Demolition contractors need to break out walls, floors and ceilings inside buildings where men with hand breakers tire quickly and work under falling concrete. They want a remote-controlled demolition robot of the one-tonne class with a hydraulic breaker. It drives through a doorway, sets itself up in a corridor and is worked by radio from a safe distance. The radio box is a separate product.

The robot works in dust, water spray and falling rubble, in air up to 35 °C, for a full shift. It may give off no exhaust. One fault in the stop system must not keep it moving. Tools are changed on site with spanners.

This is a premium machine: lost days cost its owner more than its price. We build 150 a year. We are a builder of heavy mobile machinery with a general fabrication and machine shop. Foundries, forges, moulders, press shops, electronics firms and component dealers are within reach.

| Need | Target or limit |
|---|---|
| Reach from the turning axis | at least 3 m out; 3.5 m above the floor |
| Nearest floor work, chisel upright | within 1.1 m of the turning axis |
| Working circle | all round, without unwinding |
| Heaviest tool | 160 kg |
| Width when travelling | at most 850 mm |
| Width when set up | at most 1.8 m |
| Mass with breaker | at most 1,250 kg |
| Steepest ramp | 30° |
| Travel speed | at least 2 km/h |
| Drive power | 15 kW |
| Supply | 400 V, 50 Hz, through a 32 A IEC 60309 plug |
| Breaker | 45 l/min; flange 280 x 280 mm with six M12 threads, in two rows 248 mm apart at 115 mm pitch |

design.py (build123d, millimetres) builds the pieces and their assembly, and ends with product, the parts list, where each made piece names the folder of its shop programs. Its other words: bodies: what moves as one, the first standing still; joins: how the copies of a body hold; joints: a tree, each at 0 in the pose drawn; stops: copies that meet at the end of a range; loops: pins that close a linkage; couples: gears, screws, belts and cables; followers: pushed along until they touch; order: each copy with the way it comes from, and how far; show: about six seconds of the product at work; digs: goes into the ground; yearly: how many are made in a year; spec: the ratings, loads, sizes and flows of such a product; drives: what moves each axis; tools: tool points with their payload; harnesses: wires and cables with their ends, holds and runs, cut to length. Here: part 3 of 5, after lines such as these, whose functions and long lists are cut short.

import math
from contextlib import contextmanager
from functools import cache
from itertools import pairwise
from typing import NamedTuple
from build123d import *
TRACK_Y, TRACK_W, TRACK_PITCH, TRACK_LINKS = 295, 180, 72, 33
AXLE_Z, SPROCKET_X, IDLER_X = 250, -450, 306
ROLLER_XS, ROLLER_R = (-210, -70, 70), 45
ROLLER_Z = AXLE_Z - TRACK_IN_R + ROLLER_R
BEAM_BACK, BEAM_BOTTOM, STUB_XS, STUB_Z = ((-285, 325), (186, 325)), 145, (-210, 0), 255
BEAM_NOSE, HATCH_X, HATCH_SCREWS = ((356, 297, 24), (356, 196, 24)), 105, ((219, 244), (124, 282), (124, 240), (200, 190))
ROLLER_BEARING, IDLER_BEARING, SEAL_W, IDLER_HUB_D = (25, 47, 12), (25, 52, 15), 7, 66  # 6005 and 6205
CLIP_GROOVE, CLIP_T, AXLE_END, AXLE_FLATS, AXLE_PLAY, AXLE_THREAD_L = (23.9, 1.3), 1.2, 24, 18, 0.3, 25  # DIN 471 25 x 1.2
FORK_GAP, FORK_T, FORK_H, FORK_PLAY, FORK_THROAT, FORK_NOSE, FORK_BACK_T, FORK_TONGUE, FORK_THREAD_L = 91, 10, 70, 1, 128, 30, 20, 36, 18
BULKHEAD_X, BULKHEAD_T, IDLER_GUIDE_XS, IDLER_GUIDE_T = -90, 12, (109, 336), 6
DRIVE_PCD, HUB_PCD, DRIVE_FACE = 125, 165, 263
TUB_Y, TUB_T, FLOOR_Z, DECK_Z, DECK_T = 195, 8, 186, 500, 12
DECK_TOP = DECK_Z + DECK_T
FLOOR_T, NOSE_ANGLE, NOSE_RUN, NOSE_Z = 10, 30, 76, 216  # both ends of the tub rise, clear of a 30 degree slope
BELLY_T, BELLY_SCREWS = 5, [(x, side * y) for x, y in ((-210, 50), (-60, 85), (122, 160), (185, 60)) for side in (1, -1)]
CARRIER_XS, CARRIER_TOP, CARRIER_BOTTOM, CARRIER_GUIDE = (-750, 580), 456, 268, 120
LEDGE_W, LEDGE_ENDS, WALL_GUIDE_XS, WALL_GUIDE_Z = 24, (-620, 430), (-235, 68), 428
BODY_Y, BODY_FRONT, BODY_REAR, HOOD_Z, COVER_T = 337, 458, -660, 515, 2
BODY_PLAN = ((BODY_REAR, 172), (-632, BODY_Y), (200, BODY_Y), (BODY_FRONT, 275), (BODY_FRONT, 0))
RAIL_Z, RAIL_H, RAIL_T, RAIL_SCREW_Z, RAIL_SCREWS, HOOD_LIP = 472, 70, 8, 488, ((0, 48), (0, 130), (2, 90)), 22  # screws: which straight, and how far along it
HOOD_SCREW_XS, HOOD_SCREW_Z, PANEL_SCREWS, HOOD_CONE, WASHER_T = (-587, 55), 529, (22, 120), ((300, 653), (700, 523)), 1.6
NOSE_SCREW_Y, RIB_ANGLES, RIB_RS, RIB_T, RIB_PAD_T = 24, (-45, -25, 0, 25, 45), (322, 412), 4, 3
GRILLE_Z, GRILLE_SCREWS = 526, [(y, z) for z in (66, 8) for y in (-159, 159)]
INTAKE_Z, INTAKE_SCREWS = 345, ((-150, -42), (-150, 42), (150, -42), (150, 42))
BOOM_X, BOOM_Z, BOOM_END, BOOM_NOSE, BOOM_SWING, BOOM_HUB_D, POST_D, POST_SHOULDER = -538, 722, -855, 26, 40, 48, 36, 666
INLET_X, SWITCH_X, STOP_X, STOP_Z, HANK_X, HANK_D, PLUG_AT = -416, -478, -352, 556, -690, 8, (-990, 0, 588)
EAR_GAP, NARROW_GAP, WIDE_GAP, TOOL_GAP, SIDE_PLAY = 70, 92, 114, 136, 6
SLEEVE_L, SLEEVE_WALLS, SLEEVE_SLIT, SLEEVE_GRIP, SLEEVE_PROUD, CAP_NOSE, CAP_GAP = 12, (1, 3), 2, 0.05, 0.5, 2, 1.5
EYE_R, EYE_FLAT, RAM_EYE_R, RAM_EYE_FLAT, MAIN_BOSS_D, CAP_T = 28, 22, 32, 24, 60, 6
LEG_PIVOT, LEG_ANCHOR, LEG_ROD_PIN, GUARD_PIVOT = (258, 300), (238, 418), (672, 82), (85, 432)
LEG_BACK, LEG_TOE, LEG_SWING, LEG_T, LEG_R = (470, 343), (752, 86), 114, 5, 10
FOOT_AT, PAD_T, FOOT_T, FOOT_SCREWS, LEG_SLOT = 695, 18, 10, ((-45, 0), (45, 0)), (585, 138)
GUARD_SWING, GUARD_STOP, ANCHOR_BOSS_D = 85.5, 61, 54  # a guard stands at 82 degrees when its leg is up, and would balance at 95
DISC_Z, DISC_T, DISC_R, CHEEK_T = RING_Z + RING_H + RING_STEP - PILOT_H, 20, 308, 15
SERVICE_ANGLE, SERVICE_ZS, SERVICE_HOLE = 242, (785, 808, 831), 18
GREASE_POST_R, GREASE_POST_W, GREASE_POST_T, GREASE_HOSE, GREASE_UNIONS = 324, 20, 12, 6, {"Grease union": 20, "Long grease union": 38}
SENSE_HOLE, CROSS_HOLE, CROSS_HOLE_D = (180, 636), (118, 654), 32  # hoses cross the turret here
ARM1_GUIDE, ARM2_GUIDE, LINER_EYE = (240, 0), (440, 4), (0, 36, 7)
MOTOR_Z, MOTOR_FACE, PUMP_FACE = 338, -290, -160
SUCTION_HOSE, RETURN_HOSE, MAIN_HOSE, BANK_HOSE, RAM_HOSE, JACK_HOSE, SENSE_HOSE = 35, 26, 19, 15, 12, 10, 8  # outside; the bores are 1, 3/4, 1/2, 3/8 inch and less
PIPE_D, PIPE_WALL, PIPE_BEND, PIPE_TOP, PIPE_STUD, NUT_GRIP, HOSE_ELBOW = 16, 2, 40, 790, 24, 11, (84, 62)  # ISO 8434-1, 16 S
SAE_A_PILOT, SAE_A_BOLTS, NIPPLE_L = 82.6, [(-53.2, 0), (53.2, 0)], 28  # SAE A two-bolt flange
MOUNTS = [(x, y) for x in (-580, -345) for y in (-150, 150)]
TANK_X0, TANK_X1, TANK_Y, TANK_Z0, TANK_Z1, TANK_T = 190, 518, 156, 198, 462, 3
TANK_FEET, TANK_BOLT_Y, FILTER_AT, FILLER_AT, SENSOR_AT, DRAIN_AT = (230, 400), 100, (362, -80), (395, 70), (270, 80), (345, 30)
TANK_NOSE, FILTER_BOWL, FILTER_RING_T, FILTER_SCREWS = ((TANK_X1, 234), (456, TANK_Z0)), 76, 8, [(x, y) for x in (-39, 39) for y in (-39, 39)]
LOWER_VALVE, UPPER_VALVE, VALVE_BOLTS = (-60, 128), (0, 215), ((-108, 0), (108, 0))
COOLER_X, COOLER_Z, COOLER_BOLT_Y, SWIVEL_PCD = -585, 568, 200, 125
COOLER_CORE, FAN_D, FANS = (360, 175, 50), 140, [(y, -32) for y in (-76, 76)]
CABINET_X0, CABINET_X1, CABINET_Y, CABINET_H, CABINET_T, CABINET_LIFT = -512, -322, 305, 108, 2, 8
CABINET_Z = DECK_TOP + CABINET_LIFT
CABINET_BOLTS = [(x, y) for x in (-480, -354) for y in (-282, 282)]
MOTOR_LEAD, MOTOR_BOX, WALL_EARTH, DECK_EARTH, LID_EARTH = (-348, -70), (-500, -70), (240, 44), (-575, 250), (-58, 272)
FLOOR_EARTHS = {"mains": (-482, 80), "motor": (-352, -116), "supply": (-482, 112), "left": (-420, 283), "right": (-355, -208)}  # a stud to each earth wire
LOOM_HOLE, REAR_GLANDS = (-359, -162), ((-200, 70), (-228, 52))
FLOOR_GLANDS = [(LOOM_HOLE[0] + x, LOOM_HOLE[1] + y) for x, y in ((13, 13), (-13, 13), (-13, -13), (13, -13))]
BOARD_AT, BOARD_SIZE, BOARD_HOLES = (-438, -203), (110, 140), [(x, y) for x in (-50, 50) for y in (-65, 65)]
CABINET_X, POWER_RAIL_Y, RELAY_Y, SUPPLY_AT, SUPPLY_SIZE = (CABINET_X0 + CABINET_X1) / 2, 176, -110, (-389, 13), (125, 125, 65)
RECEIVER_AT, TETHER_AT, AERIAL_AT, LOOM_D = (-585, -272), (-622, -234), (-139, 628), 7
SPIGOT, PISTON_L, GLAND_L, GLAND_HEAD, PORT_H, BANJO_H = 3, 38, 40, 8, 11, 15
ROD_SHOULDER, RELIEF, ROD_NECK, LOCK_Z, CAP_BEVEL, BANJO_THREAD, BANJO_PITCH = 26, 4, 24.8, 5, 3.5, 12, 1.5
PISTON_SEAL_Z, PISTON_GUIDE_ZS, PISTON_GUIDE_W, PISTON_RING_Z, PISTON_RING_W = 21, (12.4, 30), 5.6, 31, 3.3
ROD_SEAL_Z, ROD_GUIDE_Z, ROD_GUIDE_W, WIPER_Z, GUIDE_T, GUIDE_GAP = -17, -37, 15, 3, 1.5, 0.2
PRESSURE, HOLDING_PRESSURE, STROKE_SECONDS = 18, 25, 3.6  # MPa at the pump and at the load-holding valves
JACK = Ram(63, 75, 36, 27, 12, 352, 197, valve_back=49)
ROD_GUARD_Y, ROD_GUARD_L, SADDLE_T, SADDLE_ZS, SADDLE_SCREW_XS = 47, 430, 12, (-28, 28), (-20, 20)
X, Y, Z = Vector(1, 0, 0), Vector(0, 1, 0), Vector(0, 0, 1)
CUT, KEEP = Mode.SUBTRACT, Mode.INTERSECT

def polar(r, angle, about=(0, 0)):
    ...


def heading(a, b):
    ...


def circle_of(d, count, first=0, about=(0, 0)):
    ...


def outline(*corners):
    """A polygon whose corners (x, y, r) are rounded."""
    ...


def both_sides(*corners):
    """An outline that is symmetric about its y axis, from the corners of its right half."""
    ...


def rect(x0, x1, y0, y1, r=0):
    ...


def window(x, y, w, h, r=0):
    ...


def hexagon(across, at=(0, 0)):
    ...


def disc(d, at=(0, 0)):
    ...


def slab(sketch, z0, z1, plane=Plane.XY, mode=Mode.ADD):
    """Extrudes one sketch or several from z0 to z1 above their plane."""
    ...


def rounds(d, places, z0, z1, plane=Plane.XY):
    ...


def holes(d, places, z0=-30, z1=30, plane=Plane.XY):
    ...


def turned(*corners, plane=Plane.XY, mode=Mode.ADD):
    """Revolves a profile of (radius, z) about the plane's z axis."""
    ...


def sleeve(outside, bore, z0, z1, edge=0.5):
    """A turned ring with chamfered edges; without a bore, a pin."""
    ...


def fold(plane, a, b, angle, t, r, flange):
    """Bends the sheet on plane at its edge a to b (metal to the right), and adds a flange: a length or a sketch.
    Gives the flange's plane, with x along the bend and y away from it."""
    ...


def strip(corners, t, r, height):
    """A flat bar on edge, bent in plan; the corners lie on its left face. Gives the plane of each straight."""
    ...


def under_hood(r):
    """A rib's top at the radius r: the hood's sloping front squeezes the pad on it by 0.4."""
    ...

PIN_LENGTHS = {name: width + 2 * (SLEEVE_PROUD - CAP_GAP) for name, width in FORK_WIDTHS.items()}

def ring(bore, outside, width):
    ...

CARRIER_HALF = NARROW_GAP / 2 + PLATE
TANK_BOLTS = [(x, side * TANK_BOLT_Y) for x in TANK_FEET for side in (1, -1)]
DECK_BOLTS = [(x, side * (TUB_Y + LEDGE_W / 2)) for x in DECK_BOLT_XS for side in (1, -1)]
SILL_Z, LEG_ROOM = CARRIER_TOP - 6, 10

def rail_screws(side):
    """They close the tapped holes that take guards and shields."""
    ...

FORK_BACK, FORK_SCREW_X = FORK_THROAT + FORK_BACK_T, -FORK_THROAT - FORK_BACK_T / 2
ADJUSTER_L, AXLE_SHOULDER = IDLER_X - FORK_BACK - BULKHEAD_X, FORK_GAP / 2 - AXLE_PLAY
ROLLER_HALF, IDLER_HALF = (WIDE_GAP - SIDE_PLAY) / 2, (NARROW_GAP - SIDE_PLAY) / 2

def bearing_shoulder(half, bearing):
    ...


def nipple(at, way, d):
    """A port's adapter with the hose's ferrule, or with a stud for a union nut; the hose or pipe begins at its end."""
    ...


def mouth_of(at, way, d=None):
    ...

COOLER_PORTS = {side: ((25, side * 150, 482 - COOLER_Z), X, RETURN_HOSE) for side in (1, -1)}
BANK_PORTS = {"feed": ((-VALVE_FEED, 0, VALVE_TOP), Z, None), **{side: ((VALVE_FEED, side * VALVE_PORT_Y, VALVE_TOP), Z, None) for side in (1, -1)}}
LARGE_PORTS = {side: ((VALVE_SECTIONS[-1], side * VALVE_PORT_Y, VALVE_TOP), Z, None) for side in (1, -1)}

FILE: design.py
def union_nut():
    slab(hexagon(30), -NUT_GRIP, 10)
    holes(PIPE_STUD, [(0, 0)], -NUT_GRIP, 0)


def make_pipe_nut():
    with BuildPart() as part:
        union_nut()
        holes(PIPE_D, [(0, 0)])
    return part.part


def make_hose_nut():
    with BuildPart() as part:
        union_nut()
        holes(MAIN_HOSE + 2, [(0, 0)])
    return part.part


def make_blanking_cap():
    with BuildPart() as part:
        union_nut()
    return part.part


def make_hose_elbow():
    """Turns a port through a right angle, so that its hose is left with one wide bend."""
    out, down = HOSE_ELBOW
    with BuildPart() as part:
        with BuildLine(Plane.XZ) as path:
            FilletPolyline((0, 0), (0, out), (down, out), radius=24)
        sweep(disc(PIPE_D), path.line)
        union_nut()
        rounds(MAIN_HOSE + 5, [(0, out)], down - 32, down, Plane.YZ)
    return part.part


TANK_PORTS = {"left travel": (128, 372), "right travel": (-128, 372), "pump": (-62, 300), "swivel": (-120, 432)}  # for the case drains
SUCTION_AT, STRAINER_L, DOWN_PIPE_L, FILTER_PORT = (24, 240), 110, 230, ((-50, 0, 13), -X, RETURN_HOSE)


def make_tank_shell():
    """Floor and both ends."""
    with BuildPart() as part:
        strip([(TANK_X1, TANK_Z1 - TANK_T), *TANK_NOSE, (TANK_X0, TANK_Z0), (TANK_X0, TANK_Z1 - TANK_T)], TANK_T, 4, 2 * (TANK_Y - TANK_T))
        for d, ports in ((16, TANK_PORTS.values()), (40, [SUCTION_AT])):
            holes(d, [(z, TANK_Y - TANK_T - y) for y, z in ports], TANK_X0 - 1, TANK_X0 + 4, Plane.YZ)
        holes(16, [(DRAIN_AT[0], TANK_Y - TANK_T - DRAIN_AT[1])], -TANK_Z0 - 4, 1 - TANK_Z0, Plane.XZ)
    return part.part


def make_tank_side():
    with BuildPart() as part:
        slab(outline((TANK_X0, TANK_Z0, 7), *((*corner, 7) for corner in TANK_NOSE[::-1]), (TANK_X1, TANK_Z1 - TANK_T), (TANK_X0, TANK_Z1 - TANK_T)), 0, TANK_T)
    return part.part


def make_tank_baffle():
    with BuildPart() as part:
        slab(outline((TANK_X0 + 15, TANK_Z0 + TANK_T), (TANK_X1 - 70, TANK_Z0 + TANK_T), (TANK_X1 - 70, 370), (TANK_X0 + TANK_T, 370), (TANK_X0 + TANK_T, TANK_Z0 + 15)), 0, TANK_T)
    return part.part


def make_tank_top():
    with BuildPart() as part:
        slab(rect(TANK_X0, TANK_X1, -TANK_Y, TANK_Y), -TANK_T, 0)
        holes(FILTER_BOWL + 8, [FILTER_AT])
        holes(36, [FILLER_AT])
        holes(16, [SENSOR_AT])
    return part.part


def make_tank_foot():
    with BuildPart() as part:
        slab(window(0, 0, 30, 2 * TANK_BOLT_Y + 40), 0, TANK_Z0 - FLOOR_Z)
        holes(10, [(0, -TANK_BOLT_Y), (0, TANK_BOLT_Y)])
    return part.part


def make_tank_neck():
    return ring(42, 56, 14)


def make_filter_ring():
    """With the filter out, the tank is cleaned through it."""
    with BuildPart() as part:
        rounds(126, [(0, 0)], 0, FILTER_RING_T)
        holes(FILTER_BOWL + 4, [(0, 0)])
        holes(6, FILTER_SCREWS)
    return part.part


def make_tank_port():
    return ring(20, 34, 14)


def make_port_adapter():
    with BuildPart() as part:
        rounds(20, [(0, 0)], -12, 30)
        slab(hexagon(27), 0, 8)
        holes(8, [(0, 0)])
    return part.part


def make_drain_plug():
    with BuildPart() as part:
        turned((0, -14), (10, -14), (10, 0), (12.5, 0), (12.5, 4), (0, 4))
        slab(hexagon(10), -3.5, 4, mode=CUT)
    return part.part


def make_suction_adapter():
    with BuildPart() as part:
        rounds(42, [(0, 0)], -12, 30)
        rounds(38, [(0, 0)], -STRAINER_L, -12)
        slab(hexagon(50), 0, 10)
    return part.part


def make_return_filter():
    """Its bowl hangs in the tank, and its pipe lets the oil out far below the level."""
    with BuildPart() as part:
        turned((0, -DOWN_PIPE_L), (16, -DOWN_PIPE_L), (16, -160), (FILTER_BOWL / 2, -150), (FILTER_BOWL / 2, 0), (62, 0), (62, 5), (46, 5), (46, 70, 8), (0, 70))
        slab(hexagon(27), 70, 80)
        holes(6.6, FILTER_SCREWS)
        nipple(*FILTER_PORT)
        slab(rect(-90, -FILTER_BOWL / 2 - 1, -20, 20), -5, 0, mode=CUT)
    return part.part


def make_filler_breather():
    with BuildPart() as part:
        turned((0, -12), (21, -12), (21, 0), (26, 0), (26, 8), (20, 8), (20, 50), (30, 50), (30, 84, 6), (0, 84))
    return part.part


def make_oil_sensor():
    with BuildPart() as part:
        turned((0, -150), (6, -150), (6, -12), (10, -12), (10, 0), (0, 0))
        slab(hexagon(27), 0, 20)
    return part.part


def make_oil_cooler():
    """The fans draw air through the hood's slots and the core, and blow it straight out of the grille.
    Each has its own finger guard, with gaps of 4 mm (ISO 13857)."""
    width, height, depth = COOLER_CORE
    back = -depth / 2 - 42
    with BuildPart() as part:
        slab(window(0, 0, width, height, 6), -depth / 2 - 12, depth / 2, Plane.YZ)
        slab([window(0, z, width - 100, 4) for z in range(-78, 79, 12)], depth / 2 - 4, depth / 2, Plane.YZ, CUT)
        rounds(FAN_D + 6, FANS, back, -depth / 2 - 10, Plane.YZ)
        holes(FAN_D, FANS, back, back + 26, Plane.YZ)
        rounds(56, FANS, back, back + 26, Plane.YZ)
        for d in range(FAN_D + 4, 56, -12):
            rounds(d, FANS, back - 2, back, Plane.YZ)
            holes(d - 4, FANS, back - 2, back, Plane.YZ)
        slab([window(*fan, *bar) for fan in FANS for bar in ((FAN_D + 2, 3), (3, FAN_D + 2))] + [disc(58, fan) for fan in FANS], back - 2, back, Plane.YZ)
        slab(window(0, 0, 30, 2 * COOLER_BOLT_Y + 24, 5), DECK_TOP - COOLER_Z, DECK_TOP - COOLER_Z + 5)
        holes(9, [(0, -COOLER_BOLT_Y), (0, COOLER_BOLT_Y)], -60, 0)
        for at, way, d in COOLER_PORTS.values():
            slab(window(*at[1:], 50, 38, 6), -depth / 2, depth / 2, Plane.YZ)
            nipple(at, way, d)
    return part.part


# Electrics

LID_YS, LID_LAND, LID_T, LID_GAP, GASKET_T = (44, 315), 18, 3, 4, 6
LID_HALF = (CABINET_X1 - CABINET_X0) / 2
LID_SCREWS = [(side * (LID_HALF - LID_LAND / 2), y) for side in (1, -1) for y in (62, 177, 292)]
RECEIVER_BOLTS = [(RECEIVER_AT[0], RECEIVER_AT[1] + y) for y in (-42, 42)]
# The switchgear's rail lies across the cabinet, so that its thick wires have the cabinet's length to bend in. Each rail: frame, length, and screws' spacing
RAILS = {"DIN rail": (Pos(CABINET_X, POWER_RAIL_Y) * Rot(0, 0, 90), 170, 120), "Short DIN rail": (Pos(CABINET_X, RELAY_Y), 42, 20)}
# Each unit: its rail, its place along it, and its width, length, height at the terminals and height overall
RAIL_UNITS = {"Circuit breaker": ("DIN rail", 46, 54, 84, 62, 78), "Contactor": ("DIN rail", -4.5, 45, 84, 62, 100),
              "Soft starter": ("DIN rail", -50.5, 45, 125, 96, 106), "Safety relay": ("Short DIN rail", 0, 22.5, 84, 72, 100)}
RAIL_CLIP, END_STOP_W, END_STOP_YS = ((17.6, 7.5), (17.6, 6.4), (17.1, 6.4), (18.5, 3)), 6, {"DIN rail": 76, "Short DIN rail": 14.5}
SUPPLY_SCREW_YS = (-82, 82)
RAIL_SCREWS_AT = [tuple((at * Pos(0, side * pitch / 2)).position)[:2] for at, _, pitch in RAILS.values() for side in (1, -1)]
SUPPLY_SCREWS_AT = [(SUPPLY_AT[0], SUPPLY_AT[1] + y) for y in SUPPLY_SCREW_YS]


def make_cabinet():
    """Floor and long walls. The ends and the top are welded on tight, and every cable comes in through a gland."""
    t, r = CABINET_T, CABINET_T
    x0, x1, y = CABINET_X0 + t + r, CABINET_X1 - t - r, CABINET_Y - t
    with BuildPart() as part:
        slab(rect(x0, x1, -y, y), 0, t)
        for a, b in (((x1, y), (x1, -y)), ((x0, -y), (x0, y))):
            fold(Plane.XY, a, b, 90, t, r, CABINET_H - t - r)
        holes(14, CABINET_BOLTS)
        holes(8.7, FLOOR_EARTHS.values())
        holes(6.4, RAIL_SCREWS_AT + SUPPLY_SCREWS_AT)
        holes(25.5, [MOTOR_LEAD])
        holes(12.5, FLOOR_GLANDS)
        holes(4.2, [(BOARD_AT[0] + x, BOARD_AT[1] + y) for x, y in BOARD_HOLES])
        for d, places in ((12.5, REAR_GLANDS), (8.7, [WALL_EARTH])):
            holes(d, places, CABINET_X0, CABINET_X0 + t, Plane.YZ)
    return part.part


def cabinet_end():
    slab(outline((CABINET_X0, 0, 2 * CABINET_T), (CABINET_X1, 0, 2 * CABINET_T), (CABINET_X1, CABINET_H), (CABINET_X0, CABINET_H)), 0, CABINET_T)


def make_cabinet_end_left():
    with BuildPart() as part:
        cabinet_end()
        holes(22.5, [(STOP_X, STOP_Z - CABINET_Z)])
    return part.part


def make_cabinet_end_right():
    with BuildPart() as part:
        cabinet_end()
    return part.part


def make_cabinet_mount():
    """A rubber bush on a steel sleeve, with its ring above the floor: they keep the breaker's shocks from the switchgear."""
    floor = CABINET_LIFT + CABINET_T
    with BuildPart() as part:
        turned((4.1, 0), (12.5, 0), (12.5, CABINET_LIFT), (7, CABINET_LIFT), (7, floor), (4.1, floor))
    return part.part


def make_cabinet_mount_ring():
    return ring(8.2, 25, 5)


def lid_outline(inset):
    return rect(inset - LID_HALF, LID_HALF - inset, LID_YS[0] + inset, LID_YS[1] - inset, 6)


def make_cabinet_top():
    """Each opening has a flat land all round for its gasket; the strip between them carries the inlet and the main switch."""
    with BuildPart() as part:
        slab(window(0, 0, 2 * LID_HALF, 2 * LID_YS[1], 6), 0, CABINET_T)
        for turn in (0, 180):
            slab(lid_outline(LID_LAND), 0, CABINET_T, Plane(Rot(0, 0, turn)), CUT)
            holes(7.1, LID_SCREWS, plane=Plane(Rot(0, 0, turn)))
        holes(25.5, [(INLET_X - CABINET_X, 0)])
        holes(22.5, [(SWITCH_X - CABINET_X, 0)])
    return part.part


def make_cabinet_lid():
    with BuildPart() as part:
        slab(lid_outline(0), 0, LID_T)
        holes(5.5, LID_SCREWS)
        holes(8.7, [LID_EARTH])
    return part.part


def make_cabinet_seal():
    """The lid comes down on its standoffs, and so squeezes it by a third."""
    with BuildPart() as part:
        slab(lid_outline(1), 0, GASKET_T)
        slab(lid_outline(LID_LAND), 0, GASKET_T, mode=CUT)
        holes(7.5, LID_SCREWS)
    return part.part


def din_rail(name):
    _, length, pitch = RAILS[name]
    with BuildPart() as part:
        slab(both_sides((13.5, 0), (13.5, 6.5), (17.5, 6.5), (17.5, 7.5), (12.5, 7.5), (12.5, 1)), -length / 2, length / 2, Plane.XZ)  # EN 60715
        holes(5.5, [(0, -pitch / 2), (0, pitch / 2)])
    return part.part


def make_din_rail():
    return din_rail("DIN rail")


def make_short_din_rail():
    return din_rail("Short DIN rail")


def rail_unit(name):
    """A unit whose foot clips under the lips of a 35 mm rail; its terminals are in its two ends."""
    width, length, shoulder, height = RAIL_UNITS[name][2:]
    with BuildPart() as part:
        slab(both_sides(*RAIL_CLIP, (length / 2, 3), (length / 2, shoulder), (26, shoulder), (26, height)), -width / 2, width / 2, Plane.XZ)
    return part.part


def make_circuit_breaker():
    return rail_unit("Circuit breaker")


def make_contactor():
    return rail_unit("Contactor")


def make_soft_starter():
    return rail_unit("Soft starter")


def make_safety_relay():
    return rail_unit("Safety relay")


def make_power_supply():
    """It is too deep to stand on a rail under the hood, and lies on its side-mounting bracket."""
    with BuildPart() as part:
        slab(window(0, 0, 40, 2 * SUPPLY_SCREW_YS[1] + 14, 4), 0, 2)
        slab(window(0, 0, *SUPPLY_SIZE[:2], 2), 0, SUPPLY_SIZE[2])
        holes(5.5, [(0, y) for y in SUPPLY_SCREW_YS])
    return part.part


def make_rail_end_stop():
    with BuildPart() as part:
        slab(both_sides(*RAIL_CLIP, (23, 3), (23, 30), (12, 36)), -END_STOP_W / 2, END_STOP_W / 2, Plane.XZ)
    return part.part


def make_main_switch():
    with BuildPart() as part:
        slab(window(0, 0, 50, 56, 4), -58, 0)
        rounds(22, [(0, 0)], 0, 12)
    return part.part


def make_main_switch_handle():
    with BuildPart() as part:
        slab(window(0, 0, 48, 48, 4), 0, 6)
        rounds(40, [(0, 0)], 6, 30)
        slab(window(0, 0, 42, 10, 3), 30, 46)
        holes(22, [(0, 0)], 0, 11)
    return part.part


def make_stop_button():
    with BuildPart() as part:
        turned((0, -36), (10, -36), (10, -12), (11, -12), (11, 0), (16, 0), (16, 22), (10, 22), (10, 30), (20, 30), (20, 42, 6), (0, 44))
    return part.part


def cable_gland(thread, bore, across):
    """EN 62444, with its sealing washer."""
    with BuildPart() as part:
        turned((0, -8), (thread / 2, -8), (thread / 2, 0), (across / 2 - 1, 0), (across / 2 - 1, 21, 3), (0, 21))
        slab(hexagon(across), 0, 5)
        holes(bore, [(0, 0)])
    return part.part


def make_cable_gland():
    return cable_gland(25, 16, 30)


def make_loom_gland():
    return cable_gland(12, LOOM_D, 17)


def lock_nut(d):
    with BuildPart() as part:
        slab(hexagon(d + 5), 0, 5)
        holes(d, [(0, 0)])
    return part.part


def make_gland_nut():
    return lock_nut(25)


def make_loom_gland_nut():
    return lock_nut(12)


def make_button_nut():
    return lock_nut(22)


def make_socket_nut():
    return lock_nut(16)


def grommet(bore, hole, t):
    r, seat = bore / 2, hole / 2
    with BuildPart() as part:
        turned((r, -2), (seat + 2, -2), (seat + 2, 0), (seat, 0), (seat, t), (seat + 2, t), (seat + 2, t + 2), (r, t + 2))
    return part.part


def make_grommet():
    return grommet(MAIN_HOSE + 2, CROSS_HOLE_D, CHEEK_T)


def make_service_grommet():
    return grommet(SERVICE_HOLE - 2.5, SERVICE_HOLE, COVER_T)


def make_controller_board():
    with BuildPart() as part:
        slab(window(0, 0, *BOARD_SIZE), 0, 1.6)
        holes(3.2, BOARD_HOLES)
    return part.part


def make_radio_receiver():
    with BuildPart() as part:
        slab(window(0, 0, 30, 100, 6), 0, 4)
        slab(window(0, 0, 50, 66, 6), 0, 80)
        holes(6.6, [(0, -42), (0, 42)])
    return part.part


def make_aerial():
    """A low dome outside the steel covers, on the side where the operator stands."""
    with BuildPart() as part:
        turned((0, -9), (6, -9), (6, 0), (22, 0), (22, 13, 8), (0, 14))
    return part.part


def make_tether_socket():
    """For the control cable, where radio is barred or fails; it looks down from under the deck, with its cap on"""
    with BuildPart() as part:
        turned((0, -DECK_T - 7), (8, -DECK_T - 7), (8, 0), (10, 0), (10, 22, 2), (0, 22))
        slab(hexagon(22), 0, 4)
    return part.part


def make_mains_plug():
    """IEC 60309; the cable leaves it on z = 0."""
    with BuildPart() as part:
        turned((0, 0), (22, 0, 4), (22, -34), (30, -44), (34, -110), (40, -114), (40, -124), (28.5, -124), (28.5, -170), (25, -170), (25, -128), (0, -128))
        rounds(6, circle_of(30, 4), -166, -128)
        slab([Rot(0, 0, 30 * k) * rect(20, 25, -2, 2, 1) for k in range(12)], -32, -5)  # grip of the gland nut
    return part.part


# Standard parts

def socket_screw(d, length):
    with BuildPart() as part:
        head = {3: 5.5, 5: 8.5, 6: 10, 8: 13, 10: 16, 12: 18}[d] / 2
        turned((0, -length), (d / 2 - 0.6, -length), (d / 2, 0.6 - length), (d / 2, 0), (head, 0), (head, 0.9 * d), (head - 0.1 * d, d), (0, d))
        slab(hexagon({3: 2.5, 5: 4, 6: 5, 8: 6, 10: 8, 12: 10}[d]), 0.45 * d, d, mode=CUT)
    return part.part


def button_screw(d, length):
    head, high, key = {5: (4.75, 2.75, 3), 6: (5.25, 3.3, 4), 8: (7, 4.4, 5), 10: (8.75, 5.5, 6)}[d]
    with BuildPart() as part:
        turned((0, -length), (d / 2 - 0.6, -length), (d / 2, 0.6 - length), (d / 2, 0), (head, 0), (head, 0.3 * high), (0.65 * key, high), (0, high))
        slab(hexagon(key), 0.4 * high, high, mode=CUT)
    return part.part


def hex_bolt(d, length):
    across, high = {5: (8, 3.5), 8: (13, 5.3), 10: (16, 6.4), 12: (18, 7.5)}[d]
    with BuildPart() as part:
        turned((0, -length), (d / 2 - 0.6, -length), (d / 2, 0.6 - length), (d / 2, 0), (0, 0))
        slab(hexagon(across), 0, high)
    return part.part


def sunk_screw(d, length):
    with BuildPart() as part:
        turned((0, -length), (0.4 * d, -length), (d / 2, 0.1 * d - length), (d / 2, -0.62 * d), (1.12 * d, 0), (0, 0))
        slab(hexagon(0.6 * d), -0.44 * d, 0, mode=CUT)
    return part.part


def make_screw(size):
    standard, thread = size.split(" M")
    return {"ISO4762": socket_screw, "ISO7380": button_screw, "ISO4017": hex_bolt, "ISO10642": sunk_screw}[standard](*map(int, thread.split("x")))


def make_grease_nipple():
    """DIN 71412 A."""
    with BuildPart() as part:
        turned((0, -5), (3, -5), (3, 0), (2.6, 0), (2.6, 4.5), (3.25, 5.5), (3.25, 6), (2, 8), (0, 8))
        slab(hexagon(7), 0, 3)
        holes(2, [(0, 0)], -5, 6)
    return part.part


def grease_union(length):
    with BuildPart() as part:
        turned((1.5, -6), (3, -6), (3, 0), (5, 0), (5, length), (1.5, length))
        slab(hexagon(11), length - 16, length - 6)
        holes(3, [(0, 0)], 0, length)
    return part.part


def make_grease_union():
    return grease_union(GREASE_UNIONS["Grease union"])


def make_long_grease_union():
    return grease_union(GREASE_UNIONS["Long grease union"])


def make_wedge_nut():
    with BuildPart() as part:
        slab(hexagon(18), 0, 6)
        holes(12, [(0, 0)])
    return part.part


def set_screw(d, length):
    with BuildPart() as part:
        sleeve(d, 0, -length, 0, 0.6)
        slab(hexagon(d / 2), -0.65 * d, 0, mode=CUT)
    return part.part


def make_set_screw():
    return set_screw(8, 16)


def make_piston_lock_screw():
    return set_screw(6, 10)


def make_roller_bearing_inner():
    return ring(ROLLER_BEARING[0], 32, ROLLER_BEARING[2])


def make_roller_bearing_outer():
    return ring(32.1, *ROLLER_BEARING[1:])


def make_idler_bearing_inner():
    return ring(IDLER_BEARING[0], 33.6, IDLER_BEARING[2])


def make_idler_bearing_outer():
    return ring(33.7, *IDLER_BEARING[1:])


def make_circlip():
    """DIN 471."""
    bore = CLIP_GROOVE[0]
    with BuildPart() as part:
        rounds(bore + 4.6, [(-0.7, 0)], 0, CLIP_T)
        slab(rect(10, 15.4, -6, 6, 2.5), 0, CLIP_T)
        slab([disc(bore), rect(0, 16, -1, 1), disc(2, (13.4, -3.6)), disc(2, (13.4, 3.6))], 0, CLIP_T, mode=CUT)
    return part.part


def shaft_seal(d, outside):
    """DIN 3760."""
    with BuildPart() as part:
        turned((outside / 2 + 0.1, 0), (outside / 2 + 0.1, SEAL_W), (d / 2 + 1.5, SEAL_W), (d / 2 - 0.3, 2), (d / 2 + 1.5, 0.5), (d / 2 + 3, SEAL_W - 2),
               (outside / 2 - 2, SEAL_W - 2), (outside / 2 - 2, 0))
    return part.part


def make_roller_seal():
    return shaft_seal(*ROLLER_BEARING[:2])


def make_idler_seal():
    return shaft_seal(*IDLER_BEARING[:2])


def make_earth_stud():
    """Its serrated collar bites through the paint; the cable lugs lie between collar and nut."""
    with BuildPart() as part:
        rounds(6, [(0, 0)], -7, 16)
        slab(hexagon(13), 0, 4)
        slab(hexagon(10), 7, 12)
    return part.part


def boom_bush(bore):
    with BuildPart() as part:
        slab(window(0, 15, 30, 30, 4), -4, 0, Plane.YZ)
        slab(window(0, 15, 24, 24, 1), 0, 8, Plane.YZ)
        holes(bore, [(0, 15)], plane=Plane.YZ)
    return part.part


def make_boom_end_bush():
    return boom_bush(16)


def make_boom_nose_bush():
    return boom_bush(19)


def make_standoff():
    return ring(3, 4.2, 8)


def make_lid_standoff():
    return ring(5, 7.1, CABINET_T + LID_GAP)


def make_washer():
    return ring(8.4, 16, WASHER_T)


def make_clinch_nut():
    with BuildPart() as part:
        turned((2.5, -0.9), (3.2, -0.9), (3.2, 0), (4.35, 0), (4.35, 2), (2.5, 2))
    return part.part


def make_earth_nut():
    with BuildPart() as part:
        turned((3, -0.9), (4.35, -0.9), (4.35, 0), (5.5, 0), (5.5, 4), (3, 4))
    return part.part


# Assembly: every copy is placed once, with its body, its joins and its step in the order.
# But for the rods' friction welds, welds are MAG fillets of 0.7 times the thinner plate in the leg; the leg bosses are welded from inside the carrier, clear of the legs' cheeks.

PLACES, BODIES, JOINS, ORDER = {}, {"frame": []}, [], [[]]
JOINTS, STOPS, LOOPS, COUPLES, FOLLOWERS, DRIVES, RAMS, GUIDES, FORKS = [], [], [], [], [], [], {}, {}, {}
HERE, UPRIGHT, OVER = Location(), Rot(90, 0, 0), Rot(180, 0, 0)
SIDES = {1: "left", -1: "right"}
SCREW_NAMES = {"ISO4762": "Cap screw", "ISO7380": "Button screw", "ISO4017": "Bolt", "ISO10642": "Sunk screw"}
SCREWS = {}
BOX_CHEEKS = (WIDE_GAP / 2, -WIDE_GAP / 2 - LEG_T)


def point(at, *p):
    return [round(v, 3) for v in (at * Pos(*p)).position]


def direction(at, way):
    return [round(v, 6) for v in ((at * Pos(way)).position - at.position).normalized()]


def place(name, at, body="frame"):
    PLACES.setdefault(name, []).append(at)
    BODIES.setdefault(body, []).append(copy := f"{name}-{len(PLACES[name])}")
    return copy


def step(copies, at, *moves):
    """The copies come in along these moves, which are given from their place outward, in the frame at."""
    if len(moves) == 1:
        ORDER[-1].append({"put": copies, "from": direction(at, moves[0]), "travel": round(moves[0].length)})
    else:
        ORDER[-1].append({"put": copies, "path": [[round(v * m.length, 3) for v in direction(at, m)] for m in moves]})


def put(name, at, body="frame", *moves, **joins):
    copy = place(name, at, body)
    step([copy], at, *(moves or [Z * 400]))
    for kind, others in joins.items():
        JOINS.extend([copy, other, kind] for other in ([others] if isinstance(others, str) else others))
    return copy


def screws(size, places, body="frame", *moves):
    standard, thread = size.split()
    SCREWS[name := f"{SCREW_NAMES[standard]} {thread}"] = size
    copies = [place(name, at, body) for at in places]
    step(copies, places[0], *(moves or [Z * (int(thread.split("x")[1]) + 15)]))
    return copies


def pattern(at, places, z=0):
    return [at * Pos(x, y, z) for x, y in places]


@contextmanager
def group(name, at=None, *moves):
    """What is built aside; with a frame and moves, it is then put in."""
    ORDER.append([])
    yield
    steps = ORDER.pop()
    ORDER[-1].append({"group": name, "steps": steps})
    if at is not None:
        step(["@" + name], at, *moves)


def hinge(name, on, at, moves=None, axis=Z, **more):
    JOINTS.append({"name": name, "type": "hinge", "on": on, "moves": moves or name, "at": point(at), "axis": direction(at, axis), **more})


def both_ends(at, half):
    return at * Pos(0, 0, half), at * OVER * Pos(0, 0, half)


def press_bushes(seat, at, body, gap, name="Bush", r=EYE_R):
    for end in both_ends(at, (gap - SIDE_PLAY) / 2):
        put(name, end, body, Z * 60, press=seat)
    put("Grease nipple", at * Rot(0, -90, 0) * Pos(0, 0, r if name == "Bush" else MAIN_BOSS_D / 2), body, Z * 20)


def weld_doublers(plates, at, body, half, name="Doubler"):
    for end, plate in zip(both_ends(at, half), plates):
        put(name, end, body, Z * 60, weld=plate)


def pin(name, at, body, fork=None):
    """The bolt at each end draws its cap against the sleeve, and so drives that up the pin's cone until it is tight in the fork."""
    length, main = PIN_LENGTHS[name.replace("main ", "")], "main" in name
    put(name, at, body, *((Z * -(length + (48 if main else 20)), Y * 250) if body == "turret" else [Z * -(length + 12)]))
    for end, cheek in zip(both_ends(at, length / 2 + CAP_GAP), fork or FORKS[body]):
        put("Main expander sleeve" if main else "Expander sleeve", end * Pos(0, 0, -SLEEVE_L), body, Z * 25, press=cheek)
        if name == "Anchor pin":
            put("Flush cap", end, body, Z * 20)
            screws("ISO10642 M10x25", [end * Pos(0, 0, CAP_T)], body)
        else:
            put("Main pin cap" if main else "Pin cap", end, body, Z * 20)
            screws("ISO4017 M10x25", [end * Pos(0, 0, CAP_T)], body)


def lay_strip(name, at, body):
    """Guide strip is cut from the roll and wound into its groove."""
    ORDER[-1].append({"put": [place(name, at, body)], "in_place": "wound"})


def cylinder(name, kind, ram, plane, foot, head, on, moves, eyes, port_turn, guard_side=0):
    """Builds a cylinder aside, between the pins foot and head on plane. Its holding valve is its brake."""
    length, shell, rod = math.dist(foot, head), f"{name} barrel", f"{name} rod"
    line = plane * Pos(*foot) * Rot(0, 0, heading(foot, head))
    axis = line * Rot(0, 90, 0) * Rot(0, 0, port_turn)
    slid, mouth = axis * Pos(0, 0, ram.floor + length - ram.closed), axis * Pos(0, 0, ram.mouth)
    tip = line * Pos(length, 0) * (OVER if guard_side < 0 else HERE)
    rod_end = tip * Rot(0, 0, 180)
    ports = [axis * Pos(ram.outside / 2, 0, z) * Rot(0, 90, 0) for z in ram.ports]
    with group(f"{name} cylinder"):
        tube = put(f"{kind} barrel", axis, shell)
        for port in ports:
            put("Port boss", port, shell, Z * 30, weld=tube)
        cap = put("Jack cap" if ram is JACK else f"End cap {ram.bore}", axis, shell, Z * -40, weld=tube)
        eye = put(eyes[0], line, shell, X * -40, weld=cap)
        press_bushes(eye, line, shell, EYE_GAPS[eyes[0]], r=RAM_EYE_R)
        with group(f"{name} plunger", axis, Z * (ram.mouth + 20)):
            bar = put(f"{kind} rod", slid, rod)
            eye = put(eyes[1], rod_end, rod, X * -40, weld=bar)
            for z in SADDLE_ZS * bool(guard_side):
                put("Guard saddle", tip * Pos(0, 0, z), rod, Y * 40, weld=eye)
            press_bushes(eye, rod_end, rod, EYE_GAPS[eyes[1]], r=RAM_EYE_R)
            with group(f"{name} gland", axis, Z * -ram.mouth):
                put(f"Gland {ram.bore}", mouth, shell)
                lay_strip(f"Rod guide {ram.rod}", mouth * Pos(0, 0, ROD_GUIDE_Z), shell)
                put(f"Rod seal {ram.rod}", mouth * Pos(0, 0, ROD_SEAL_Z), shell, Z * -40)
                put(f"Wiper {ram.rod}", mouth * Pos(0, 0, WIPER_Z), shell, Z * 20)
                put(f"Gland seal {ram.bore}", mouth * Pos(0, 0, -27), shell, Z * -30)
            with group(f"{name} piston", slid, Z * -50):
                plunger = put(f"Piston {ram.bore}", slid, rod)
                put(f"Piston ring {ram.rod}", slid * Pos(0, 0, PISTON_RING_Z + PISTON_RING_W / 2), rod, Z * 20)
            put("Piston lock screw", slid * Pos(-ram.thread / 2 - 10, 0, LOCK_Z) * Rot(0, -90, 0), rod, Z * 40)
            put(f"Piston seal {ram.bore}", slid * Pos(0, 0, PISTON_SEAL_Z), rod, Z * -40)
            for z in PISTON_GUIDE_ZS:
                lay_strip(f"Piston guide {ram.bore}", slid * Pos(0, 0, z), rod)
        valve = put(f"{kind} valve", axis, shell, X * 40)
        for port in ports:
            put("Banjo bolt", port * Pos(0, 0, PORT_H + BANJO_H), shell, Z * 40)
        if guard_side:
            put("Rod guard", tip, rod, Y * 60)
            screws("ISO7380 M6x12", [tip * Pos(x, ROD_GUARD_Y + 3, z) * Rot(-90, 0, 0) for x in SADDLE_SCREW_XS for z in SADDLE_ZS], rod)
    hinge(shell, on, line)
    JOINTS.append({"name": rod, "type": "slide", "on": shell, "moves": rod, "at": point(mouth), "axis": direction(line, X),
                   "range": [math.trunc(ram.closed + out - length) for out in (0, ram.stroke)]})
    LOOPS.append({"between": [rod, moves], "at": point(tip), "axis": direction(line, Z)})
    RAMS[name] = (ram, axis, valve, [tube, plunger])


def drive_rod(name):
    """Rated is the cylinder's pull and peak its push, both at pump pressure"""
    ram, _, _, parts = RAMS[name]
    pull, push = (round(PRESSURE * math.pi / 4 * (ram.bore ** 2 - d ** 2), -2) for d in (ram.rod, 0))
    DRIVES.append({"joint": f"{name} rod", "by": parts, "rated": pull, "peak": push, "speed": round(ram.stroke / STROKE_SECONDS), "brake": True})


EYE_GAPS = {"Ear eye": EAR_GAP, "Narrow eye": NARROW_GAP, "Wide eye": WIDE_GAP, "Tilt eye": TOOL_GAP}


def leg_plane(x, side):
    return Plane((x, 0, 0), Y * side, X * side).location


def outward(side, x=0, y=0, z=0):
    """A frame whose z axis points out of that side of the machine."""
    return Plane((x, side * y, z), X * -side, Y * side).location


def carrier_guide(x, side):
    return Pos(x, side * CARRIER_GUIDE + 7, CARRIER_BOTTOM + 8) * UPRIGHT

def wall_guide(x, side):
    return Plane((WALL_GUIDE_XS[x > 0], side * (TUB_Y - TUB_T), WALL_GUIDE_Z), Z * side, X).location


def bulkhead(side):
    return Plane.YZ.location * Pos(side * TRACK_Y, AXLE_Z, BULKHEAD_X)


def fit_liner(key, name, at, body, *moves):
    GUIDES[key] = {"by": put(name, at, body, *moves), "at": point(at, *LINER_EYE), "along": direction(at, Z)}


def weld_chassis():
    floor = put("Tub floor", Pos(0, 0, FLOOR_Z))
    walls = {side: put("Tub side", Pos(0, TUB_Y if side > 0 else TUB_T - TUB_Y, 0) * UPRIGHT, "frame", Z * -side * 100, weld=floor) for side in SIDES}
    bosses = []
    for x, way, sill, sill_z in zip(CARRIER_XS, (-1, 1), ("Rear sill", "Front sill"), (SILL_Z, DECK_Z - 34)):
        at = leg_plane(x, way)
        inner = put("Carrier inner plate", at * Pos(0, 0, -CARRIER_HALF), weld=[floor, *walls.values()])
        spacers = [put("Carrier top", at * Pos(0, CARRIER_TOP - 2) * UPRIGHT, "frame", Y * 150, weld=inner),
                   put("Carrier bottom", at * Pos(0, CARRIER_BOTTOM + 8) * UPRIGHT, "frame", Y * 150, weld=inner)]
        bosses += [(put("Leg boss", pivot, weld=inner), pivot) for pivot in (leg_plane(x, side) * Pos(*LEG_PIVOT) * Rot(0, 0, 90) * (OVER if side != way else HERE) for side in SIDES)]
        for side in SIDES:
            put("Hose guide", carrier_guide(x, side), "frame", X * way * 200, weld=spacers[1])
        outer = put("Carrier outer plate", at * Pos(0, 0, NARROW_GAP / 2), weld=spacers + [b for b, _ in bosses[-2:]])
        for side in SIDES:
            ends = both_ends(at * Pos(side * LEG_ANCHOR[0], LEG_ANCHOR[1]), 0)
            FORKS[x, side * way] = [put("Anchor boss", end, "frame", Z * 30, weld=plate) for end, plate in zip(ends, (outer, inner))]
        put(sill, Pos(0, 0, sill_z), weld=list(walls.values()))
    for side, wall in walls.items():
        put("Deck ledge", Pos(0, side * (TUB_Y + LEDGE_W / 2), DECK_Z), weld=wall)
        for x in CARRIER_XS:
            put("Hose guide", wall_guide(x, side), "frame", X * side * 200, weld=wall)
        stubs = [put("Beam stub", outward(side, x, TUB_Y, STUB_Z), weld=wall) for x in STUB_XS]
        beam = Pos(0, side * TRACK_Y, 0) * UPRIGHT
        inner, outer = (beam * Pos(0, 0, z) for z in BOX_CHEEKS[::side])
        cheek = put("Beam cheek", inner, "frame", Z * -side * 200, weld=stubs)
        between = [put("Beam bulkhead", bulkhead(side), "frame", Y * -200, weld=cheek),
                   *(put("Idler guide", at, "frame", Z * 300, weld=cheek) for at in both_ends(Pos(0, side * TRACK_Y, AXLE_Z), FORK_H / 2 + FORK_PLAY)),
                   put("Beam back", beam, "frame", Y * 250, weld=cheek)]
        put("Beam cheek", outer, "frame", Z * -side * 200, weld=between)
    for seat, pivot in bosses:
        press_bushes(seat, pivot, "frame", WIDE_GAP)


def fit_leg(x, side):
    at, leg = leg_plane(x, side), f"{'front' if x > 0 else 'rear'} {SIDES[side]} leg"
    guard, sole = f"{leg} guard", at * Pos(FOOT_AT, 0) * Rot(-90, 0, 0)
    hinge(leg, "frame", at * Pos(*LEG_PIVOT), range=[0, LEG_SWING])
    fit_liner((leg, "carrier"), "Leg hose liner", carrier_guide(x, side), "frame", Z * side * 60, Y * 250)
    fit_liner((leg, "wall"), "Leg hose liner", wall_guide(x, side), "frame", Z * 30, X * side * 200)
    cylinder(leg, "Jack", JACK, at, LEG_ANCHOR, LEG_ROD_PIN, "frame", leg, ("Ear eye", "Wide eye"), -90)
    drive_rod(leg)
    step([f"@{leg} cylinder"], at, Vector(180, 240))
    inward, way = (OVER, -1) if side * x > 0 else (HERE, 1)
    pin("Anchor pin", at * Pos(*LEG_ANCHOR) * inward, "frame", FORKS[x, side][::-1])
    with group(leg, at, Vector(*polar(700, heading(LEG_ANCHOR, LEG_ROD_PIN)))):
        shell = put("Leg back", at, leg)
        cheeks = [put("Leg cheek", at * Pos(0, 0, z), leg, Z * z, weld=shell) for z in BOX_CHEEKS]
        put("Leg belly", at * Pos(0, 0, -WIDE_GAP / 2), leg, Y * -200, weld=cheeks)
        put("Foot", sole * Pos(0, 0, PAD_T), leg, Z * -50, weld=cheeks)
        for hole in (LEG_PIVOT, LEG_ROD_PIN):
            weld_doublers(cheeks, at * Pos(*hole), leg, WIDE_GAP / 2 + LEG_T)
        put("Foot pad", sole, leg, Z * -50)
        screws("ISO4017 M8x16", pattern(sole * OVER, FOOT_SCREWS, -11), leg)
    for hole in (LEG_PIVOT, LEG_ROD_PIN):
        pin("Leg pin", at * Pos(*hole) * inward, leg, cheeks[::way])
    with group(guard, at, Y * 300):
        cover = put("Leg guard", at, guard)
        arms = [put("Guard hinge", at * Pos(0, 0, z), guard, Y * -200, weld=cover) for z in (NARROW_GAP / 2 - 6.5, 0.5 - NARROW_GAP / 2)]
    for end in both_ends(at * Pos(*GUARD_PIVOT), CARRIER_HALF):
        screws("ISO4017 M8x16", [end], "frame", Z * 150)
    hinge(guard, "frame", at * Pos(*GUARD_PIVOT), range=[0, GUARD_SWING])
    STOPS.append({"joint": guard, "at": GUARD_SWING, "between": [arms[0], f"Carrier top-{CARRIER_XS.index(x) + 1}"]})
    FOLLOWERS.append({"joint": guard, "between": [cover, shell], "toward": -1})


def fit_bearings(kind, hub, axle, at, body, half, bearing):
    for seat, mouth in zip(both_ends(at, bearing_shoulder(half, bearing)), both_ends(at, half - SEAL_W)):
        rings = [place(f"{kind} bearing outer", seat, body), place(f"{kind} bearing inner", seat)]
        step(rings, seat, Z * 60)
        JOINS.append([rings[0], hub, "press"])
        put("Circlip", seat * Pos(0, 0, bearing[2]), "frame", Z * 60, snap=axle)
        put(f"{kind} seal", mouth, body, Z * 60, press=hub)


def fit_track(side):
    name, plane, drive = SIDES[side], Pos(0, side * TRACK_Y, 0) * UPRIGHT, outward(side, SPROCKET_X, 0, AXLE_Z)
    track, idler = f"{name} track", f"{name} idler"
    motor = [place("Travel motor", drive), place("Travel hub", drive, track)]
    step(motor, drive, Z * 300)
    screws("ISO4762 M10x25", pattern(drive * OVER, circle_of(DRIVE_PCD, 6), TUB_T - TUB_Y), "frame", Z * 160)
    sprocket = put("Sprocket", drive * Pos(0, 0, TRACK_Y), track)
    screws("ISO4762 M10x35", pattern(drive, circle_of(HUB_PCD, 8), TRACK_Y + 10), track)
    axle = plane * Pos(IDLER_X, AXLE_Z)
    put("Track adjuster", bulkhead(side), "frame", Vector(side * 15, -6), Z * 430, Y * -200)
    screws("ISO4017 M12x30", [bulkhead(side) * OVER * Pos(0, 0, BULKHEAD_T)], "frame", Z * 35, Y * 150)
    with group(f"{idler} fork", axle, X * 185, Y * -200):
        put("Idler fork back", axle)
        for end in both_ends(axle, FORK_GAP / 2):
            put("Idler fork arm", end, "frame", Z * 30)
            screws("ISO10642 M10x25", [end * Pos(FORK_SCREW_X, 0, FORK_T)])
    screws("ISO10642 M10x30", [bulkhead(side) * Pos(0, 0, ADJUSTER_L + FORK_BACK_T)], "frame", Z * 220, Y * -200)
    with group(idler, axle, X * 75, Y * -300):
        hub = put("Idler hub", axle, idler)
        wheel = put("Idler wheel", axle, idler, weld=hub)
        fit_bearings("Idler", hub, put("Idler axle", axle), axle, idler, IDLER_HALF, IDLER_BEARING)
    for k, x in enumerate(ROLLER_XS, 1):
        roller, at = f"{name} roller {k}", plane * Pos(x, ROLLER_Z)
        with group(roller, at, Y * -100):
            drum = put("Track roller", at, roller)
            fit_bearings("Roller", drum, put("Wheel axle", at), at, roller, ROLLER_HALF, ROLLER_BEARING)
        for end, down in zip(both_ends(at, WIDE_GAP / 2 + LEG_T), (-Y, Y)):
            screws("ISO4017 M12x25", [end], "frame", Z * 27, down * 100)
        hinge(roller, "frame", at, axis=-Z)
    face = WIDE_GAP / 2 + LEG_T
    put("Beam hatch", plane * Pos(0, 0, face if side < 0 else -face - 3), "frame", Z * -side * 100)
    screws("ISO7380 M5x8", [outward(side, x, TRACK_Y + face + 3, z) for x, z in HATCH_SCREWS])
    belt = put("Rubber track", plane, "frame", Z * -side * 300)  # it runs with its wheels, and goes on with the idler let back
    hinge(track, "frame", plane * Pos(SPROCKET_X, AXLE_Z), axis=-Z)
    hinge(idler, "frame", axle, axis=-Z)
    COUPLES.append({"follows": idler, "drive": track, "between": [wheel, sprocket], "belt": belt})
    DRIVES.append({"joint": track, "by": motor, "rated": 600, "peak": 700, "speed": 290, "brake": True})  # 2.5 km/h; a 30 degree slope takes 450 N m


MOTOR, PUMP, COOLER = Pos(MOTOR_FACE, 0, MOTOR_Z), Pos(PUMP_FACE, 0, MOTOR_Z), Pos(COOLER_X, 0, COOLER_Z)
FILTER = Pos(*FILTER_AT, TANK_Z1 + FILTER_RING_T)
LOWER_BANKS = {side: Pos(LOWER_VALVE[0], side * LOWER_VALVE[1], FLOOR_Z) for side in SIDES}


def fit_bank(at, body, screw, side, *hose_ports):
    """Its outer tank port is blanked."""
    put("Valve bank", at, body)
    screws(screw, pattern(at, VALVE_BOLTS, 8), body)
    for name, port in [("Blanking cap", BANK_PORTS[side]), *(("Hose nut", port) for port in hose_ports)]:
        put(name, at * Pos(mouth_of(*port).position), body)


def fit_power_unit():
    for side, at in LOWER_BANKS.items():
        fit_bank(at, "frame", "ISO4762 M8x16", side, BANK_PORTS["feed"], BANK_PORTS[-side], *LARGE_PORTS.values())
    with group("tank", HERE, Z * 3, X * -80, Z * 400):
        shell = put("Tank shell", Pos(0, TANK_Y - TANK_T, 0) * UPRIGHT)
        put("Tank baffle", Pos(0, -10, 0) * UPRIGHT, "frame", Y * 300, weld=shell)
        walls = [put("Tank side", Pos(0, y, 0) * UPRIGHT, "frame", Z * -y, weld=shell) for y in (TANK_Y, TANK_T - TANK_Y)]
        top = put("Tank top", Pos(0, 0, TANK_Z1), weld=[shell, *walls])
        for x in TANK_FEET:
            put("Tank foot", Pos(x, 0, FLOOR_Z), "frame", Z * -50, weld=shell)
        fittings = [("Tank port", "Port adapter", Pos(TANK_X0, *p) * Rot(0, -90, 0), shell) for p in TANK_PORTS.values()]
        fittings += [("Tank neck", "Suction adapter", Pos(TANK_X0, *SUCTION_AT) * Rot(0, -90, 0), shell), ("Tank port", "Oil sensor", Pos(*SENSOR_AT, TANK_Z1) * Rot(0, 0, 90), top),
                     ("Tank neck", "Filler breather", Pos(*FILLER_AT, TANK_Z1), top), ("Tank port", "Drain plug", Pos(*DRAIN_AT, TANK_Z0) * OVER, shell)]
        for socket, _, at, plate in fittings:
            put(socket, at, weld=plate)
        put("Filter ring", Pos(*FILTER_AT, TANK_Z1), weld=top)
    put("Return filter", FILTER, "frame", Z * 300)
    screws("ISO7380 M6x12", pattern(FILTER, FILTER_SCREWS, 5))
    for _, fitting, at, _ in fittings:
        put(fitting, at * Pos(0, 0, 14), "frame", *((Z * 40, X * 300) if fitting == "Port adapter" else [Z * 160]))
    screws("ISO4017 M10x20", [Pos(x, y, FLOOR_Z - FLOOR_T) * OVER for x, y in TANK_BOLTS])
    for at in pattern(HERE, MOUNTS, FLOOR_Z):
        put("Motor mount", at)
    with group("power unit", HERE, Z * 1, X * 35, Z * 400):
        motor = [place("Electric motor", MOTOR), place("Motor rotor", MOTOR, "pump drive")]
        step(motor, HERE, Z * 400)
        put("Jaw coupling", MOTOR, "pump drive", X * 100)
        put("Set screw", MOTOR * Pos(55, 0, 38), "pump drive")
        put("Bell housing", MOTOR, "frame", X * 150)
        screws("ISO4762 M12x30", pattern(MOTOR * Plane.YZ.location, circle_of(215, 4, 45), 14))
        step([place("Piston pump", PUMP), place("Pump shaft", PUMP, "pump drive")], HERE, X * 100)
        screws("ISO4017 M10x25", pattern(PUMP * Plane.YZ.location, SAE_A_BOLTS, 14))
    screws("ISO4762 M8x20", pattern(HERE, MOUNTS, MOTOR_Z - 120))
    hinge("pump drive", "frame", MOTOR, axis=X)
    DRIVES.append({"joint": "pump drive", "by": motor, "rated": 49, "peak": 110, "speed": 2900 * 6})  # 15 kW at 2,900 rpm


def fit_deck():
    with group("deck", HERE, Z * 300):
        deck = put("Deck", Pos(0, 0, DECK_Z))
        put("Ring seat", Pos(0, 0, DECK_TOP), weld=deck)
        for side, name in SIDES.items():
            put(f"Deck rail {name}", Pos(0, 0, RAIL_Z), "frame", Y * side * 400, weld=deck)
        put("Boom post", Pos(BOOM_X, 0, DECK_TOP), weld=deck)
        ribs = [put("Hood rib", Rot(0, 0, angle) * UPRIGHT, "frame", Y * 100, weld=deck) for angle in RIB_ANGLES]
    screws("ISO4017 M12x30", pattern(HERE, DECK_BOLTS, DECK_TOP))
    for rib, at in zip(ribs, PLACES["Hood rib"]):
        put("Rib pad", at * Pos(*under_hood(sum(RIB_RS) / 2)) * Rot(0, 0, heading(*HOOD_CONE)) * Rot(-90, 0, 0), "frame", Z * 30, glue=rib)
    for at in (*rail_screws(1), *rail_screws(-1)):
        screws("ISO7380 M8x10", [Pos(0, 0, RAIL_Z) * at])


CABINET_FLOOR, CABINET_TOP = CABINET_Z + CABINET_T, CABINET_Z + CABINET_H
BOARD = Pos(*BOARD_AT, CABINET_Z + 8)
LID_SEATS = {name: Pos(CABINET_X, 0, CABINET_TOP + CABINET_T) * Rot(0, 0, 90 - 90 * side) for side, name in SIDES.items()}
EARTHS = {}


def rear_wall(y, z):
    return Pos(CABINET_X0, y, CABINET_Z + z) * Rot(0, -90, 0)


def through_wall(name, nut, at, t):
    put(name, at, "frame", Z * 50)
    put(nut, at * OVER * Pos(0, 0, t), "frame", Z * 50)


def through_cabinet(name, nut, at, from_inside=False):
    """The part that lies inside comes in through the nearer opening of the top."""
    for piece, seat, inside in ((name, at, from_inside), (nut, at * OVER * Pos(0, 0, CABINET_T), not from_inside)):
        clear = (seat * Pos(0, 0, 50)).position
        way_out = [Vector(CABINET_X - clear.X, math.copysign(sum(LID_YS) / 2, clear.Y) - clear.Y), Z * 200] if inside else []
        step([place(piece, seat)], HERE, clear - seat.position, *way_out)


def earth_stud(name, at):
    EARTHS[name] = put("Earth stud", at), at


def fit_electrics():
    floor, top = Pos(0, 0, CABINET_FLOOR), CABINET_TOP + CABINET_T
    studs = {name: floor * Pos(*at) for name, at in FLOOR_EARTHS.items()} | {"wall": rear_wall(*WALL_EARTH)}
    with group("cabinet", HERE, Z * 300):
        tray = put("Cabinet", Pos(0, 0, CABINET_Z))
        for at in pattern(BOARD, BOARD_HOLES, -8):
            put("Standoff", at, "frame", Z * -20, press=tray)
        for name, places in (("Clinch nut", pattern(floor, RAIL_SCREWS_AT + SUPPLY_SCREWS_AT)), ("Earth nut", studs.values())):
            for at in places:
                put(name, at * OVER * Pos(0, 0, CABINET_T), "frame", Z * 20, press=tray)
        ends = [put(f"Cabinet end {name}", Pos(0, CABINET_Y if side > 0 else CABINET_T - CABINET_Y, CABINET_Z) * UPRIGHT, "frame", Z * -side * 100, weld=tray)
                for side, name in SIDES.items()]
        with group("cabinet top", HERE, Z * 100):
            roof = put("Cabinet top", Pos(CABINET_X, 0, CABINET_TOP), weld=[tray, *ends])
            for seat in LID_SEATS.values():
                for at in pattern(seat, LID_SCREWS, -CABINET_T):
                    put("Lid standoff", at, "frame", Z * -20, press=roof)
        for name, at in studs.items():
            earth_stud(name, at)
        for at in pattern(HERE, CABINET_BOLTS, DECK_TOP):
            put("Cabinet mount", at, "frame", Z * -30)
        for at in [Pos(x, y, CABINET_Z) * OVER for x, y in FLOOR_GLANDS] + [rear_wall(*p) for p in REAR_GLANDS]:
            through_cabinet("Loom gland", "Loom gland nut", at)
        through_cabinet("Cable gland", "Gland nut", floor * Pos(*MOTOR_LEAD), from_inside=True)
        through_cabinet("Cable gland", "Gland nut", Pos(INLET_X, 0, top))
    for at in pattern(floor, CABINET_BOLTS):
        put("Cabinet mount ring", at)
    screws("ISO7380 M8x25", pattern(floor, CABINET_BOLTS, 5))
    through_cabinet("Stop button", "Button nut", outward(1, STOP_X, CABINET_Y, STOP_Z))
    earth_stud("deck", Pos(*DECK_EARTH, DECK_TOP))
    put("Main switch", Pos(SWITCH_X, 0, CABINET_TOP), "frame", Z * -15, Y * 150, X * 50, Z * 200)
    put("Main switch handle", Pos(SWITCH_X, 0, top))
    put("Power supply", floor * Pos(*SUPPLY_AT), "frame", Z * 20, Y * 165, X * -25, Z * 200)
    screws("ISO7380 M5x8", pattern(floor, SUPPLY_SCREWS_AT, 2))
    rails = {name: put(name, floor * at) for name, (at, *_) in reversed(RAILS.items())}
    ORDER[-1][-1]["turn"] = {"at": point(PLACES["DIN rail"][0]), "axis": [0, 0, 1], "angle": -45}  # the long rail passes the opening slantwise
    screws("ISO7380 M5x8", pattern(floor, RAIL_SCREWS_AT, 1))
    for rail, y in END_STOP_YS.items():
        for side in SIDES:
            put("Rail end stop", floor * RAILS[rail][0] * Pos(0, side * y), "frame", Z * 30, Y * -side * 10, Z * 200, snap=rails[rail])
    for name, (rail, y, *_) in RAIL_UNITS.items():
        put(name, floor * RAILS[rail][0] * Pos(0, y), snap=rails[rail])
    put("Controller board", BOARD)
    screws("ISO4762 M3x6", pattern(BOARD, BOARD_HOLES, 1.6))
    for seat in LID_SEATS.values():
        put("Cabinet seal", seat, glue=roof)
    through_wall("Tether socket", "Socket nut", Pos(*TETHER_AT, DECK_Z) * OVER, DECK_T)
    put("Radio receiver", Pos(*RECEIVER_AT, DECK_TOP))
    screws("ISO7380 M6x12", pattern(HERE, RECEIVER_BOLTS, DECK_TOP + 4))
    put("Oil cooler", COOLER)
    screws("ISO4762 M8x16", [Pos(COOLER_X, side * COOLER_BOLT_Y, DECK_TOP + 5) for side in SIDES])


def close_cabinet():
    for name, seat in LID_SEATS.items():
        at = seat * Pos(0, 0, LID_GAP)
        with group(f"{name} lid", at, Z * 45, Y * 400):
            lid = put("Cabinet lid", at)
            put("Earth nut", at * Pos(*LID_EARTH, LID_T), "frame", Z * 20, press=lid)
            earth_stud(f"{name} lid", at * Pos(*LID_EARTH) * OVER)
        screws("ISO4017 M5x10", pattern(at, LID_SCREWS, LID_T))


def cover_screw(at):
    put("Washer", at, "frame", Z * 20)
    screws("ISO7380 M8x12", [at * Pos(0, 0, WASHER_T)])


def close_body():
    """The covers go on last, and so come off first: each half of the hood slides out sideways under the cowl."""
    for side, name in SIDES.items():
        put(f"Hood {name}", HERE, "frame", Y * side * 500)
        for at in [outward(side, x, BODY_Y, HOOD_SCREW_Z) for x in HOOD_SCREW_XS] + [Pos(BODY_FRONT, side * NOSE_SCREW_Y, HOOD_SCREW_Z) * Rot(0, 90, 0)]:
            cover_screw(at)
    grille = leg_plane(BODY_REAR, -1) * Pos(0, GRILLE_Z)
    with group("rear panel", HERE, X * -45, Y * 800):
        panel = put("Rear panel", HERE)
        for at in pattern(grille, GRILLE_SCREWS, -3):
            put("Clinch nut", at * OVER, "frame", Z * 20, press=panel)
        through_wall("Aerial", "Loom gland nut", Pos(BODY_REAR, *AERIAL_AT) * Rot(0, -90, 0), 3)
    for side in SIDES:
        way = heading(*BODY_PLAN[:2])
        for x, y in (polar(s, way, BODY_PLAN[0]) for s in PANEL_SCREWS):
            cover_screw(Pos(x, side * y, HOOD_SCREW_Z) * Rot(0, 0, side * (way + 90)) * Rot(0, 90, 0))
    put("Cooler grille", grille, "frame", Z * 16, Y * 60, X * 600)
    screws("ISO7380 M5x8", pattern(grille, GRILLE_SCREWS, 2))
    for x, way in zip(CARRIER_XS, (-1, 1)):
        grille = leg_plane(x, way) * Pos(0, INTAKE_Z, CARRIER_HALF)
        put("Intake grille", grille)
        screws("ISO7380 M8x10", pattern(grille, INTAKE_SCREWS, 2))
    belly = Pos(0, 0, FLOOR_Z - FLOOR_T)
    put("Belly hatch", belly, "frame", Z * -100)
    screws("ISO7380 M8x16", pattern(belly * OVER, BELLY_SCREWS, BELLY_T))


PLUG = Pos(*PLUG_AT) * Rot(0, 10, 0)
